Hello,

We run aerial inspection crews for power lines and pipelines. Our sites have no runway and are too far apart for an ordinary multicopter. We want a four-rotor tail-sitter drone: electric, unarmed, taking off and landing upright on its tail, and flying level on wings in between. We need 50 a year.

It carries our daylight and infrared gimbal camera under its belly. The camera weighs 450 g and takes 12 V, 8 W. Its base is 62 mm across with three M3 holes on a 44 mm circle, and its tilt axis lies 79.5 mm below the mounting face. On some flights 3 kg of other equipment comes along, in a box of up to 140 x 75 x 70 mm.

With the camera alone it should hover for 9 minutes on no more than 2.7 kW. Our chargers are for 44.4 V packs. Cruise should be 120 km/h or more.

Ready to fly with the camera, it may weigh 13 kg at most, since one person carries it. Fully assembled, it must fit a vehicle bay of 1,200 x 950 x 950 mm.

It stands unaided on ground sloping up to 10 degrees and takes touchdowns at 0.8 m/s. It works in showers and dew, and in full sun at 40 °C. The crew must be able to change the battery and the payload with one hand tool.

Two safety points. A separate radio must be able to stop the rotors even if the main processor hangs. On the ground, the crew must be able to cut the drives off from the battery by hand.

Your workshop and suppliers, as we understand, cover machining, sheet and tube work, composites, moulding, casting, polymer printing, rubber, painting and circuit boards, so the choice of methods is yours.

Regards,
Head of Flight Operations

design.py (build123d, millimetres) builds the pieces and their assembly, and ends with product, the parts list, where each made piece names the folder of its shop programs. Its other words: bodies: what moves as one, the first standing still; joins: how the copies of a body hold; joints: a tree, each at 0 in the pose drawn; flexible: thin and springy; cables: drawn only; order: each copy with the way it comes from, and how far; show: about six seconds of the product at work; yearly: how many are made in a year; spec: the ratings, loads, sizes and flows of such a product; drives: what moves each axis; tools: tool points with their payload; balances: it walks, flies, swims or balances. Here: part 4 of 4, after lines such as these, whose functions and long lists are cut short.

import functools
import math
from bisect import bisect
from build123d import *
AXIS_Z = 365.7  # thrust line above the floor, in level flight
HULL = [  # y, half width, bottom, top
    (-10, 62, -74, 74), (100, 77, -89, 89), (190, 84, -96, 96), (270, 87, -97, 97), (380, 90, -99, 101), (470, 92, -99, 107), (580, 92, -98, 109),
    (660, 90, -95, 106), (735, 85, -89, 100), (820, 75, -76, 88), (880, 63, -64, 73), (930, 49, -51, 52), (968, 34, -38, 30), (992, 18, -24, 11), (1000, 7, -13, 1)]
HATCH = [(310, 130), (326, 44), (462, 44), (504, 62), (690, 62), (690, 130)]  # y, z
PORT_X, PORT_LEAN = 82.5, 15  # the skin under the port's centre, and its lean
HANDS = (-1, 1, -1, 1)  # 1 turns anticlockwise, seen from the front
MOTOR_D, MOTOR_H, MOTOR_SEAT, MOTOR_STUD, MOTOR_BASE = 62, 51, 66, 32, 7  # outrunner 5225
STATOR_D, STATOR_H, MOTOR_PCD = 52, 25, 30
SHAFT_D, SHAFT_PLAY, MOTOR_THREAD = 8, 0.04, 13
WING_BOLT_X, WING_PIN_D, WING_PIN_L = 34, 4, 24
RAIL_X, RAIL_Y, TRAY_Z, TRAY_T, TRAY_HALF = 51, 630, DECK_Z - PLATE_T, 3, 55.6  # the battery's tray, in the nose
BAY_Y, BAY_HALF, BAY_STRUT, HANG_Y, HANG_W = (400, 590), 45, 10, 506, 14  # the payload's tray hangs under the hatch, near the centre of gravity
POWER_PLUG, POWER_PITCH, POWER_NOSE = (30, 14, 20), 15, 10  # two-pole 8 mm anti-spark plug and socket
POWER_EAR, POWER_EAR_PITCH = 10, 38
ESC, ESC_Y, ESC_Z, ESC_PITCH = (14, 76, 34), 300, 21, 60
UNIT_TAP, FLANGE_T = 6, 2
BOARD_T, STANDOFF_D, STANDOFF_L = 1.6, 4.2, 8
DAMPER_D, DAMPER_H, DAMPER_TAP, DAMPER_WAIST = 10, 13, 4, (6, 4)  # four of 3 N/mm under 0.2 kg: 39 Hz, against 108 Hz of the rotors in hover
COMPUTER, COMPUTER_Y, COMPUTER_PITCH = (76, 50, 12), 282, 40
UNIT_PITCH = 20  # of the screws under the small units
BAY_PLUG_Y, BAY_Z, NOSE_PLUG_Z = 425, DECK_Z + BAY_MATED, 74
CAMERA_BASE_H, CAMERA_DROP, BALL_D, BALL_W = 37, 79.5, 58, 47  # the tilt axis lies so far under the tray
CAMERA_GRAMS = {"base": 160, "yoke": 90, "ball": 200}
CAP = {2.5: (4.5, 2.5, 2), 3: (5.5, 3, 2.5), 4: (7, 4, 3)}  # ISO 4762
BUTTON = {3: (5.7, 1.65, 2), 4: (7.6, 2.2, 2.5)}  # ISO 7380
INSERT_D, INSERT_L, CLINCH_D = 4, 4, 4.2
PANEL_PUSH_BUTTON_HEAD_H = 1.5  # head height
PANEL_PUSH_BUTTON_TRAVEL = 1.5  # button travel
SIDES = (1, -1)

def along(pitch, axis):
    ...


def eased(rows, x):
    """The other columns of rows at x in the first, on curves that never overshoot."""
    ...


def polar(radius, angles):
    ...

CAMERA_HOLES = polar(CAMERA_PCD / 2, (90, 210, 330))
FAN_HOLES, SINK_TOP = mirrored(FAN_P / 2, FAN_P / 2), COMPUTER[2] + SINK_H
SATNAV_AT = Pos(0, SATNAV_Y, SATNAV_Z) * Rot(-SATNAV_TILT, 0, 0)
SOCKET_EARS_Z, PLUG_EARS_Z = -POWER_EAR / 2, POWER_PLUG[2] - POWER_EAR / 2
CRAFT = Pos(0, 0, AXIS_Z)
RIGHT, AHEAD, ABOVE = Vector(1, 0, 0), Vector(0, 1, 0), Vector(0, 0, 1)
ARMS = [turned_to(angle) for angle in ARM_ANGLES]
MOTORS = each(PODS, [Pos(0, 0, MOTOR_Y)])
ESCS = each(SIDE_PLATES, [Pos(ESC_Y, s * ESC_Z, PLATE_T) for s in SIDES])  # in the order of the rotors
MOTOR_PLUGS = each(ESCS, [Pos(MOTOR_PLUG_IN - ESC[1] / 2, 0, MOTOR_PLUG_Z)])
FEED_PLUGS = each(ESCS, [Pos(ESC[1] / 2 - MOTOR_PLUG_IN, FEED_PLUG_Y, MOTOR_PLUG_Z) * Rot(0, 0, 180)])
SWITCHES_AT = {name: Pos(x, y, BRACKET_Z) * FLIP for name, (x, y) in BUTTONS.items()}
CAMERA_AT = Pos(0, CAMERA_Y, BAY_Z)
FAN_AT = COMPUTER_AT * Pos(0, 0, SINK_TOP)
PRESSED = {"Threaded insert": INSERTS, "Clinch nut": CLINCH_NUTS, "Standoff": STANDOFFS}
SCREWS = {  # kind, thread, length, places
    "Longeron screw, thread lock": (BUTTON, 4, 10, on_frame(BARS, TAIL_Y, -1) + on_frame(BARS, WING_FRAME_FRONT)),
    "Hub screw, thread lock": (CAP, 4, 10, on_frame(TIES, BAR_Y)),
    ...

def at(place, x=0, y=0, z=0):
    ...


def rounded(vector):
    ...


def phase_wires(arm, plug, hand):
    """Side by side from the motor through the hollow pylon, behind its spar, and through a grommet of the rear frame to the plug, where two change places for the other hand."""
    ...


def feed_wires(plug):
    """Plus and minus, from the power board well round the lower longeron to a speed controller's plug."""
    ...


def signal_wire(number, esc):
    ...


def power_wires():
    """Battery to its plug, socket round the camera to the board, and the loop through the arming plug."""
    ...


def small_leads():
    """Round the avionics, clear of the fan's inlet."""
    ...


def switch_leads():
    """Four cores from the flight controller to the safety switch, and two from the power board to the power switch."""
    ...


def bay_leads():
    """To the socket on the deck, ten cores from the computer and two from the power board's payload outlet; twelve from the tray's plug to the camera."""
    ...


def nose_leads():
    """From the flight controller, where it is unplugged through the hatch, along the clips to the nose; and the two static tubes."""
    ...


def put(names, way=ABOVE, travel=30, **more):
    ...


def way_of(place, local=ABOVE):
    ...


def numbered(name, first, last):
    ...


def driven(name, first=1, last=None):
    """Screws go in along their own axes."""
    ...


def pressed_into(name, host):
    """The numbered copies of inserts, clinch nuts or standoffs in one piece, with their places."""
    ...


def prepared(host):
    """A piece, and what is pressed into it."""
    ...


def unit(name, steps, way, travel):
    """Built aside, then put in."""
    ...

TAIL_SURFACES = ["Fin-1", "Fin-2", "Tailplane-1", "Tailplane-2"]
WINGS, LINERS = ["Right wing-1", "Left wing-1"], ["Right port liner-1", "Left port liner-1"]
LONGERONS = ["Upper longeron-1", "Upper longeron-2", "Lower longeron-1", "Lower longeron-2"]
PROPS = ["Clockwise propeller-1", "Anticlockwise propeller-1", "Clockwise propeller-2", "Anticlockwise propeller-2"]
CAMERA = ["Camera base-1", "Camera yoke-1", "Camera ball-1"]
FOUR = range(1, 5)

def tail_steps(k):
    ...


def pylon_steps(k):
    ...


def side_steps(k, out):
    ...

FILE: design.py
def order():
    avionics = [*prepared("Avionics plate-1"), put("Flight controller-1"), *driven("Board screw", 5, 8), put("Mission computer-1"), *driven("Computer screw"),
                put(["Fan frame-1", "Fan impeller-1"]), *driven("Fan screw")]
    # The power board comes with its feeds soldered in on the bench; the thick wires are screwed to it once the arming bracket is on.
    deck = [*prepared("Deck-1"), put(numbered("Damper", 1, 4)), *driven("Damper screw", 1, 4), put("Power socket-1", -ABOVE), *driven("Socket screw"), put("Bay socket-1"), *driven("Bay plug screw", 1, 2),
            put("Power board-1", -ABOVE), *driven("Board screw", 1, 4)]
    arming = [put("Arming bracket-1"), put("Power socket-2"), *driven("Power plug screw", 1, 2), put(["Safety switch-1", "Switch button-1"], -ABOVE), put("Switch nut-1", ABOVE),
              put(["Power switch-1", "Power button-1"], -ABOVE), put("Power switch nut-1", ABOVE)]
    shelf = [put("Radio shelf-1"), put(["Data radio-1", "Stop receiver-1"]), *driven("Radio screw")]
    mouth = [*prepared("Nose frame-1"), put("Bay socket-2", AHEAD), *driven("Bay plug screw", 3, 4)]
    fore = [*prepared("Fore shell-1"), *unit("wing frame", prepared("Wing frame-1"), -AHEAD, 150), put("Wing sleeve-1", RIGHT, 220), *unit("nose frame", mouth, AHEAD, 30)]
    shells = [*prepared("Aft shell-1"), *(put(liner, (s, 0, -math.tan(math.radians(PORT_LEAN))), 14) for liner, s in zip(LINERS, SIDES)), put("Middle frame-1", AHEAD), *unit("fore shell", fore, AHEAD, 40)]
    payload = [*prepared("Payload tray-1"), put("Bay plug-1", -ABOVE), *driven("Bay plug screw", 5, 6), put(CAMERA, -ABOVE), *driven("Camera screw")]
    battery = [put("Battery tray-1"), put("Battery pad-1"), put("Battery bumper-1", AHEAD), put("Battery plug-1", -ABOVE), *driven("Power plug screw", 3, 4),
               put("Battery-1", ABOVE, 100), {"put": numbered("Battery strap", 1, 2), "in_place": "threaded"}]
    sensors = [put("Nose bracket-1"), put("Air data unit-1"), put("Satellite receiver-1", way_of(SATNAV_AT)), *driven("Nose bracket screw", 1, 4)]
    nose = [*prepared("Nose cap-1"), put("Nose weight-1", -AHEAD, 260), *unit("sensors", sensors, -AHEAD, 290), *driven("Nose bracket screw", 5, 6), put("Bay plug-2", -AHEAD, 50), *driven("Bay plug screw", 7, 8)]
    steps = [put("Rear frame-1"), put(numbered("Grommet", 1, 2), AHEAD), put(LONGERONS, AHEAD), *driven("Longeron screw, thread lock", 1, 4), put("Pylon hub-1", -AHEAD), *driven("Hub screw, thread lock"),
             put("Fin cross-1", -AHEAD), *driven("Tie screw"),
             put("Height sensor-1", -AHEAD), *driven("Sensor screw"), *unit("tail cone", prepared("Tail cone-1"), -AHEAD, 120), *driven("Tail cone screw")]
    steps += [step for k in FOUR for step in tail_steps(k)]
    steps += [*unit("deck", deck, AHEAD, 400), *driven("Deck screw"), *unit("arming", arming, -ABOVE, 40), *driven("Bracket screw"), *side_steps(1, RIGHT), *side_steps(2, -RIGHT),
              *(step for k in FOUR for step in pylon_steps(k)), *unit("avionics", avionics, ABOVE, 120), *driven("Damper screw", 5, 8), *unit("shelf", shelf, ABOVE, 40), *driven("Shelf screw"),
              *unit("shells", shells, AHEAD, 420), *driven("Longeron screw, thread lock", 5, 6),
              *({"put": [f"Longeron screw, thread lock-{k}"], "path": [[0, 14, 0], [-s * 30, 0, 0], [0, 160, 0]]} for k, s in enumerate(SIDES, 7))]  # with both trays and these four screws out and the nose's lead unplugged, the shells slide off again
    for k, s in enumerate(SIDES, 1):
        panel = [put(WINGS[k - 1]), put([f"Wing spar-{k}", f"Wing pin-{k}"], -s * RIGHT, 90)]
        steps += [*unit(f"wing {k}", panel, s * RIGHT, 100), put(f"Grille-{k}", s * RIGHT)]
    steps += [*driven("Wing bolt"), *driven("Grille screw"), put("Belly fairing-1", -ABOVE), *driven("Belly screw"),
              *unit("payload", payload, ABOVE, 260), put(numbered("Latch thumb screw", 3, 4), ABOVE, 20),
              put("Hatch-1", (0, -1, 0.3), 90, turn={"at": [0, HATCH[-1][0], AXIS_Z + eased(HULL, HATCH[-1][0])[2]], "axis": [1, 0, 0], "angle": -15}), *driven("Hatch screw"),
              *unit("battery", battery, AHEAD, 190), put(numbered("Latch thumb screw", 1, 2), AHEAD, 20), *unit("nose", nose, AHEAD, 190), *driven("Nose screw"),
              put(numbered("Spinner backplate", 1, 4), AHEAD, 40), put(PROPS, AHEAD, 40), put(numbered("Propeller washer", 1, 4), AHEAD), put(numbered("Propeller nut", 1, 4), AHEAD),
              put(numbered("Spinner", 1, 4), AHEAD, 45), *driven("Spinner screw, thread lock"), put("Arming plug-1", -ABOVE)]
    return steps


# ---------------------------------------------------------------- the product

def made(material, finish, *names):
    return {name: {"folder": name.lower().replace(" ", "_"), "material": material, "finish": finish} for name in names}


def bought(name, material, finish, grams, threads=()):
    return {"bought": name, "material": material, "finish": finish, "grams": grams, **({"threads": list(threads)} if threads else {})}


def thread(d, x, y, z0, z1, male=False, pitch=None):
    return {"male": male, "d": d, "pitch": pitch or {3: 0.5, 4: 0.7, 8: 1.25}[d], "from": [x, y, z0], "to": [x, y, z1]}


def tapped(points):
    return [thread(3, x, y, 0, UNIT_TAP) for x, y in points]


def tapped_ears(z):
    return [{**thread(3, 0, 0, 0, 0), "from": [x, POWER_PLUG[1] / 2, z], "to": [x, POWER_PLUG[1] / 2 - UNIT_TAP, z]} for x, _ in along(POWER_EAR_PITCH, "x")]


def screw_name(kind, d, length, places):
    return f"{'ISO4762' if kind is CAP else 'ISO7380' if kind is BUTTON else 'ISO10642'} M{d}x{length}"


MOTOR = "brushless outrunner motor 5225, 250 KV, 12S, 2 kW peak, shaft 8, with two drive pins"
SWITCH = "panel push button 12 mm, momentary, flush, 2 A, with light ring 5 V"
POWER_SWITCH = "panel push button 12 mm, latching, flush, 2 A, gold-plated contacts"
FAN = "axial fan 40 x 40 x 10, 12 V, 11 m3/h, 1 W"
GIMBAL = "daylight and infrared camera on a pan and tilt gimbal, with motors, encoders and slip ring, 12 V, 8 W"
GREY, GLOSS, BLACK, ALLOY = "#3f4146 paint", "#46484d gloss paint", "#18191b paint", "aluminium 6061-T6"
RATED_NM, PEAK_NM, PEAK_RPM = 1.15, 1.7, 9300  # hover takes 0.84 N m as drawn, and 1.06 with 3 kg in the bay

product = {
    "name": "Four-rotor tail-sitter VTOL drone",
    "yearly": 50,
    "balances": True,
    "pieces": {
        **made("PA12", GREY, "Tail cone", "Aft shell", "Fore shell", "Nose cap", "Hatch", "Belly fairing", "Right wing", "Left wing", "Fin", "Tailplane", "Pylon"),
        **made("PA12", GLOSS, "Nacelle cone", "Nacelle cowl", "Spinner"),
        **made("PA12", BLACK, "Grille", "Right port liner", "Left port liner"),
        **made("PA12", "grey plastic", "Battery tray", "Arming bracket", "Payload tray", "Nose bracket"),
        **made("rubber EPDM", "#3a3c40 rubber", "Landing pad", "Battery pad", "Battery bumper"),
        **made(ALLOY, "silver anodised", "Pylon hub", "Fin cross", "Motor mount", "Motor plate", "Spinner backplate", "Pylon spar", "Wing sleeve", "Upper longeron", "Lower longeron"),
        **made("aluminium 7075-T6", "silver anodised", "Wing spar", "Fin tang"),
        **made("aluminium 7075-T6", "black anodised", "Rear frame", "Wing frame"),
        **made(ALLOY, "black anodised", "Middle frame", "Nose frame", "Deck", "Side plate", "Radio shelf", "Avionics plate"),
        **made("brass", "brass", "Nose weight"),
        **made("FR4", "green plastic", "Power board", "Flight controller"),
        "Motor base": bought(MOTOR, "aluminium 7075", "black anodised", 42, [thread(4, x, y, 0, MOTOR_BASE) for x, y in polar(MOTOR_PCD / 2, range(45, 360, 90))]),
        "Motor stator": bought(MOTOR, "copper on silicon steel", "copper", 223),
        "Motor bearing": bought(MOTOR, "bearing steel 100Cr6", "steel", 4),
        "Motor bell": bought(MOTOR, "aluminium and steel", "grey anodised", 156,
                             [thread(8, 0, 0, MOTOR_SEAT + MOTOR_STUD - MOTOR_THREAD, MOTOR_SEAT + MOTOR_STUD, True), thread(3, 0, 0, MOTOR_SEAT + MOTOR_STUD, MOTOR_SEAT + MOTOR_STUD - 10)]),
        "Clockwise propeller": bought("three-blade carbon propeller 13.4 x 12.6, clockwise, bore 8, two pin holes", "carbon composite", GLOSS, 55),
        "Anticlockwise propeller": bought("three-blade carbon propeller 13.4 x 12.6, anticlockwise, bore 8, two pin holes", "carbon composite", GLOSS, 55),
        "Propeller washer": {"bought": "ISO7089 M8"},
        "Propeller nut": {"bought": "ISO7040 M8"},  # tightened to 8 N m; the hand that holds the propeller holds the shaft, by the drive pins
        "Speed controller": bought("brushless speed controller 80 A, 12S, with heat sink and speed telemetry", "aluminium", "red anodised", 75, tapped(along(ESC_PITCH, "x"))),
        "Motor plug": bought("three-pole keyed motor plug, 60 A", "PA6", "yellow plastic", 6),
        "Feed plug": bought("two-pole keyed power plug, 60 A", "PA6", "yellow plastic", 5),
        "Battery": bought("lithium polymer battery pack 12S, 44.4 V, 12 Ah, 25 C, with protection board and thermistor", "lithium cells", "#27476e plastic", 3300),
        "Battery strap": {**bought("hook-and-loop battery strap 20 x 450", "fabric", "black fabric", 9), "flexible": True},
        "Power socket": bought("anti-spark chassis power socket, two poles 8 mm, 110 A, 250 A peak", "PA6", "black plastic", 21, tapped_ears(SOCKET_EARS_Z)),
        "Battery plug": bought("anti-spark blind-mate power plug, two floating poles 8 mm, 110 A, 250 A peak", "PA6", "black plastic", 23, tapped_ears(PLUG_EARS_Z)),
        "Arming plug": bought("anti-spark arming loop plug, two poles 8 mm, 110 A, 250 A peak", "PA6", "red plastic", 20),
        "Safety switch": bought(SWITCH, "stainless steel 304", "blackened steel", 5.0, [thread(12, 0, 0, 0, -12, True, 0.75)]),
        "Switch button": bought(SWITCH, "stainless steel 304", "blackened steel", 0.8),
        "Switch nut": bought(SWITCH, "nickel brass", "nickel", 1.1, [thread(12, 0, 0, -2, -5, False, 0.75)]),
        "Power switch": bought(POWER_SWITCH, "stainless steel 304", "stainless steel", 5.0, [thread(12, 0, 0, 0, -12, True, 0.75)]),
        "Power button": bought(POWER_SWITCH, "stainless steel 304", "stainless steel", 0.8),
        "Power switch nut": bought(POWER_SWITCH, "nickel brass", "nickel", 1.1, [thread(12, 0, 0, -2, -5, False, 0.75)]),
        "Mission computer": bought("embedded computer module with heat sink, 12 V, 15 W", "aluminium", "black anodised", 110,
                                   [*tapped(along(COMPUTER_PITCH, "x")), *(thread(3, x, y, SINK_TOP, SINK_TOP - UNIT_TAP) for x, y in FAN_HOLES)]),
        "Fan frame": bought(FAN, "PBT-GF30", "black plastic", 9.9),
        "Fan impeller": bought(FAN, "PBT-GF30", "dark grey plastic", 6.8),
        "Satellite receiver": bought("satellite receiver with compass and patch antenna, 5 V", "ABS", "white plastic", 32, tapped(along(UNIT_PITCH, "x"))),
        "Air data unit": bought("air data sensor with pitot tube, differential and static pressure, 5 V", "ABS", "black plastic", 12, tapped(along(UNIT_PITCH, "y"))),
        "Data radio": bought("mesh data radio with antenna, 5 V, 3 W", "aluminium", "aluminium", 38, tapped(along(UNIT_PITCH, "y"))),
        "Stop receiver": bought("radio receiver for the motor stop, with run and link outputs, 5 V", "ABS", "orange plastic", 8, tapped(along(UNIT_PITCH, "y"))),
        "Height sensor": bought("laser height sensor, 5 V, 12 m", "ABS", "black plastic", 10),
        "Camera base": bought(GIMBAL, "aluminium", "black anodised", CAMERA_GRAMS["base"], [thread(3, x, y, 0, -UNIT_TAP) for x, y in CAMERA_HOLES]),
        "Camera yoke": bought(GIMBAL, "aluminium", GREY, CAMERA_GRAMS["yoke"]),
        "Camera ball": bought(GIMBAL, "aluminium", GREY, CAMERA_GRAMS["ball"]),
        "Bay socket": bought("keyed blind-mate panel socket, 12 poles, 5 A", "PBT-GF30", "black plastic", 6),
        "Bay plug": bought("keyed blind-mate panel plug, 12 poles, 5 A", "PBT-GF30", "black plastic", 5),
        "Damper": bought("silicone gel vibration damper 10 x 13, waisted, 3 N/mm, tapped M3 at both ends", "silicone", "black rubber", 2, [thread(3, 0, 0, 0, DAMPER_TAP), thread(3, 0, 0, DAMPER_H, DAMPER_H - DAMPER_TAP)]),
        "Grommet": {**bought("rubber grommet for a 35 mm hole, 35 x 28, 2 mm panel", "rubber", "black rubber", 5.3), "flexible": True},
        "Mount pin": bought("slotted spring pin ISO 8752 4 x 30, heavy duty, stainless", "stainless spring steel 301", "stainless steel", 1.77),
        "Wing pin": {"bought": f"ISO2338 {WING_PIN_D}x{WING_PIN_L}"},
        "Latch thumb screw": bought("knurled thumb screw M3 x 10, with collar, head 12 x 7.5", "stainless steel 303", "stainless steel", 3.7, [thread(3, 0, 0, 0, -10, True)]),
        "Threaded insert": {"bought": f"INSERT M3x{INSERT_L}"},
        "Clinch nut": {"bought": "CLINCH M3"},
        "Standoff": {"bought": f"STANDOFF M3x{STANDOFF_L}"},
        # Screws that aren't listed with thread lock, and the thumb screws, carry a nylon patch
        **{name: {"bought": screw_name(*row), "finish": "black zinc steel"} for name, row in SCREWS.items()},
    },
    "bodies": {"frame": ["Rear frame-1"],
               **{f"rotor {k}": [PROPS[k - 1], *(f"{name}-{k}" for name in ("Motor bell", "Spinner backplate", "Propeller washer", "Propeller nut", "Spinner", "Spinner screw, thread lock"))] for k in FOUR},
               "switch button": ["Switch button-1"], "power button": ["Power button-1"], "fan": ["Fan impeller-1"], "camera yoke": [CAMERA[1]], "camera ball": [CAMERA[2]]},
    "joins": [  # glue is toughened epoxy, and contact adhesive on rubber
        *([copy, host, "press"] for name, hosts in PRESSED.items() for host in hosts for copy, _ in pressed_into(name, host)),  # the inserts are set hot
        *([f"{a}-{k}", f"{b}-{k}", "glue"] for k in FOUR for a, b in (("Pylon", "Pylon spar"), ("Pylon", "Nacelle cone"), ("Motor mount", "Pylon spar"), ("Motor mount", "Nacelle cone"))),
        *([f"Mount pin-{k}", f"Motor mount-{k}", "press"] for k in FOUR),
        *([f"Landing pad-{k}", TAIL_SURFACES[k - 1], "glue"] for k in FOUR),
        *([f"{name}-{k}", WINGS[k - 1], "glue"] for k in (1, 2) for name in ("Wing spar", "Wing pin")),
        *([copy, "Aft shell-1", "glue"] for copy in ("Middle frame-1", "Fore shell-1", *LINERS)),
        *([copy, "Fore shell-1", "glue"] for copy in ("Wing frame-1", "Nose frame-1", "Wing sleeve-1")),
        ["Battery pad-1", "Battery tray-1", "glue"], ["Battery bumper-1", "Battery tray-1", "glue"], ["Nose weight-1", "Nose cap-1", "glue"],
        # The plugs hold by their sprung contacts and are pulled by hand
        ["Battery plug-1", "Power socket-1", "press"], ["Arming plug-1", "Power socket-2", "press"], *([f"{plug}-{k}", f"Speed controller-{k}", "press"] for k in FOUR for plug in ("Motor plug", "Feed plug")),
        *([strap, "Battery-1", "tie"] for strap in numbered("Battery strap", 1, 2)),  # through the tray's slots, closed by hook and loop
    ],
    "joints": [*({"name": f"rotor {k}", "type": "hinge", "on": "frame", "moves": f"rotor {k}", "at": rounded((CRAFT * MOTORS[k - 1]).position), "axis": [0, HANDS[k - 1], 0]} for k in FOUR),
               *({"name": f"{name} switch", "type": "slide", "on": "frame", "moves": body, "at": rounded(at(CRAFT * SWITCHES_AT[name], z=PANEL_PUSH_BUTTON_HEAD_H)), "axis": [0, 0, 1],
                  "range": [0, PANEL_PUSH_BUTTON_TRAVEL]} for name, body in (("safety", "switch button"), ("power", "power button"))),
               {"name": "fan", "type": "hinge", "on": "frame", "moves": "fan", "at": rounded(at(CRAFT * FAN_AT)), "axis": [0, 0, -1]},
               {"name": "camera pan", "type": "hinge", "on": "frame", "moves": "camera yoke", "at": rounded(at(CRAFT * CAMERA_AT, z=-CAMERA_BASE_H)), "axis": [0, 0, 1]},
               {"name": "camera tilt", "type": "hinge", "on": "camera yoke", "moves": "camera ball", "at": rounded(at(CRAFT * CAMERA_AT, z=-CAMERA_DROP)), "axis": [1, 0, 0], "range": [-90, 90]}],
    "drives": [{"joint": f"rotor {k}", "by": [f"Motor stator-{k}", f"Motor bell-{k}"], "rated": RATED_NM, "peak": PEAK_NM, "speed": 6 * PEAK_RPM} for k in FOUR]
    + [{"joint": joint, "by": CAMERA[k:k + 2], "rated": 0.03, "peak": 0.08, "speed": 180} for k, joint in enumerate(("camera pan", "camera tilt"))],
    # The neutral point lies at y = 420 to 440. With the battery and a weight in the nose the centre of gravity is at y = 446, and at 456 with 3 kg on the tray.
    "tools": [{"on": "Payload tray-1", "at": [0, sum(BAY_Y) / 2, AXIS_Z + BAY_Z + TRAY_T], "payload_kg": 3}],
    # Battery rail: the pack, 44.4 V (50.4 V full), 60 A in hover, 85 to 95 A with the payload and 175 A for seconds; 8 AWG to the power board's 250 A terminals, its shunt and its two fuses of 125 A side by side.
    # Motor rail: from the board through the arming plug and back, then two 12 AWG wires to each speed controller's plug, 15 to 24 A in hover and 44 A at peak.
    #   Each motor hangs on its controller by three 12 AWG phase wires. Pulling the arming plug cuts all four drives.
    #   The 8 AWG wires end in ring lugs, the phases part at bullet connectors in each nacelle, and the small leads end in latching plugs; all are drawn as plain wire
    # The power switch starts both converters; off, the pack gives 0.4 mA. A live motor rail holds them on, so neither that switch nor its lead can stop them in flight.
    # 5 V rail: a converter on a fuse of its own, 1 A, to the flight controller. That feeds the height sensor, the stop receiver and the nose (satellite receiver and air data unit),
    #   each through its own limiter of 0.3 A, and the safety switch's light ring through a resistor. With one of them shorted the rail carries 0.9 A.
    # 12 V rail: a converter on a fuse of its own, 3 A: 1.6 A to the computer, which feeds its fan and the data radio, and through a limiter of 1.2 A to the bay's plug,
    #   for the camera with its two motors and encoders.
    # Signals: one lead from the flight controller to each speed controller, with speed telemetry back.
    #   A buffer passes them only while a latch is set, and the light ring shows that. Holding the safety switch for a second sets the latch, and doing so again clears it.
    #   It is held clear at power-up, while the motor rail is dead, and unless the stop receiver holds its run line high: a stop command, a dead receiver or a parted lead stops the drives.
    #   A lost radio link leaves that line high, and only tells the processor to land.
    "cables": [*(wire for drive in zip(ARMS, MOTOR_PLUGS, HANDS) for wire in phase_wires(*drive)), *(wire for plug in FEED_PLUGS for wire in feed_wires(plug)),
               *(signal_wire(k, esc) for k, esc in enumerate(ESCS, 1)), *power_wires(), *small_leads(), *switch_leads(), *bay_leads(), *nose_leads()],
    "order": order(),
    "show": [{"move": {"power switch": PANEL_PUSH_BUTTON_TRAVEL}, "seconds": 0.2}, {"move": {"safety switch": PANEL_PUSH_BUTTON_TRAVEL}, "seconds": 0.2}, {"move": {"safety switch": 0}, "seconds": 0.2},
             {"move": {"rotor 1": 360, "rotor 3": 360, "camera tilt": 80}, "seconds": 1.3}, {"move": {"rotor 2": 360, "rotor 4": 360, "camera pan": 180}, "seconds": 1.3},
             {"move": {**{f"rotor {k}": 2520 for k in FOUR}, "camera pan": 360, "camera tilt": -60}, "seconds": 3, "steady": True}],
    "spec": {"grams": 9700 + sum(CAMERA_GRAMS.values()), "volts": 44.4, "watts": 2700, "run_hours": 0.15, "use": "outdoor"},
}
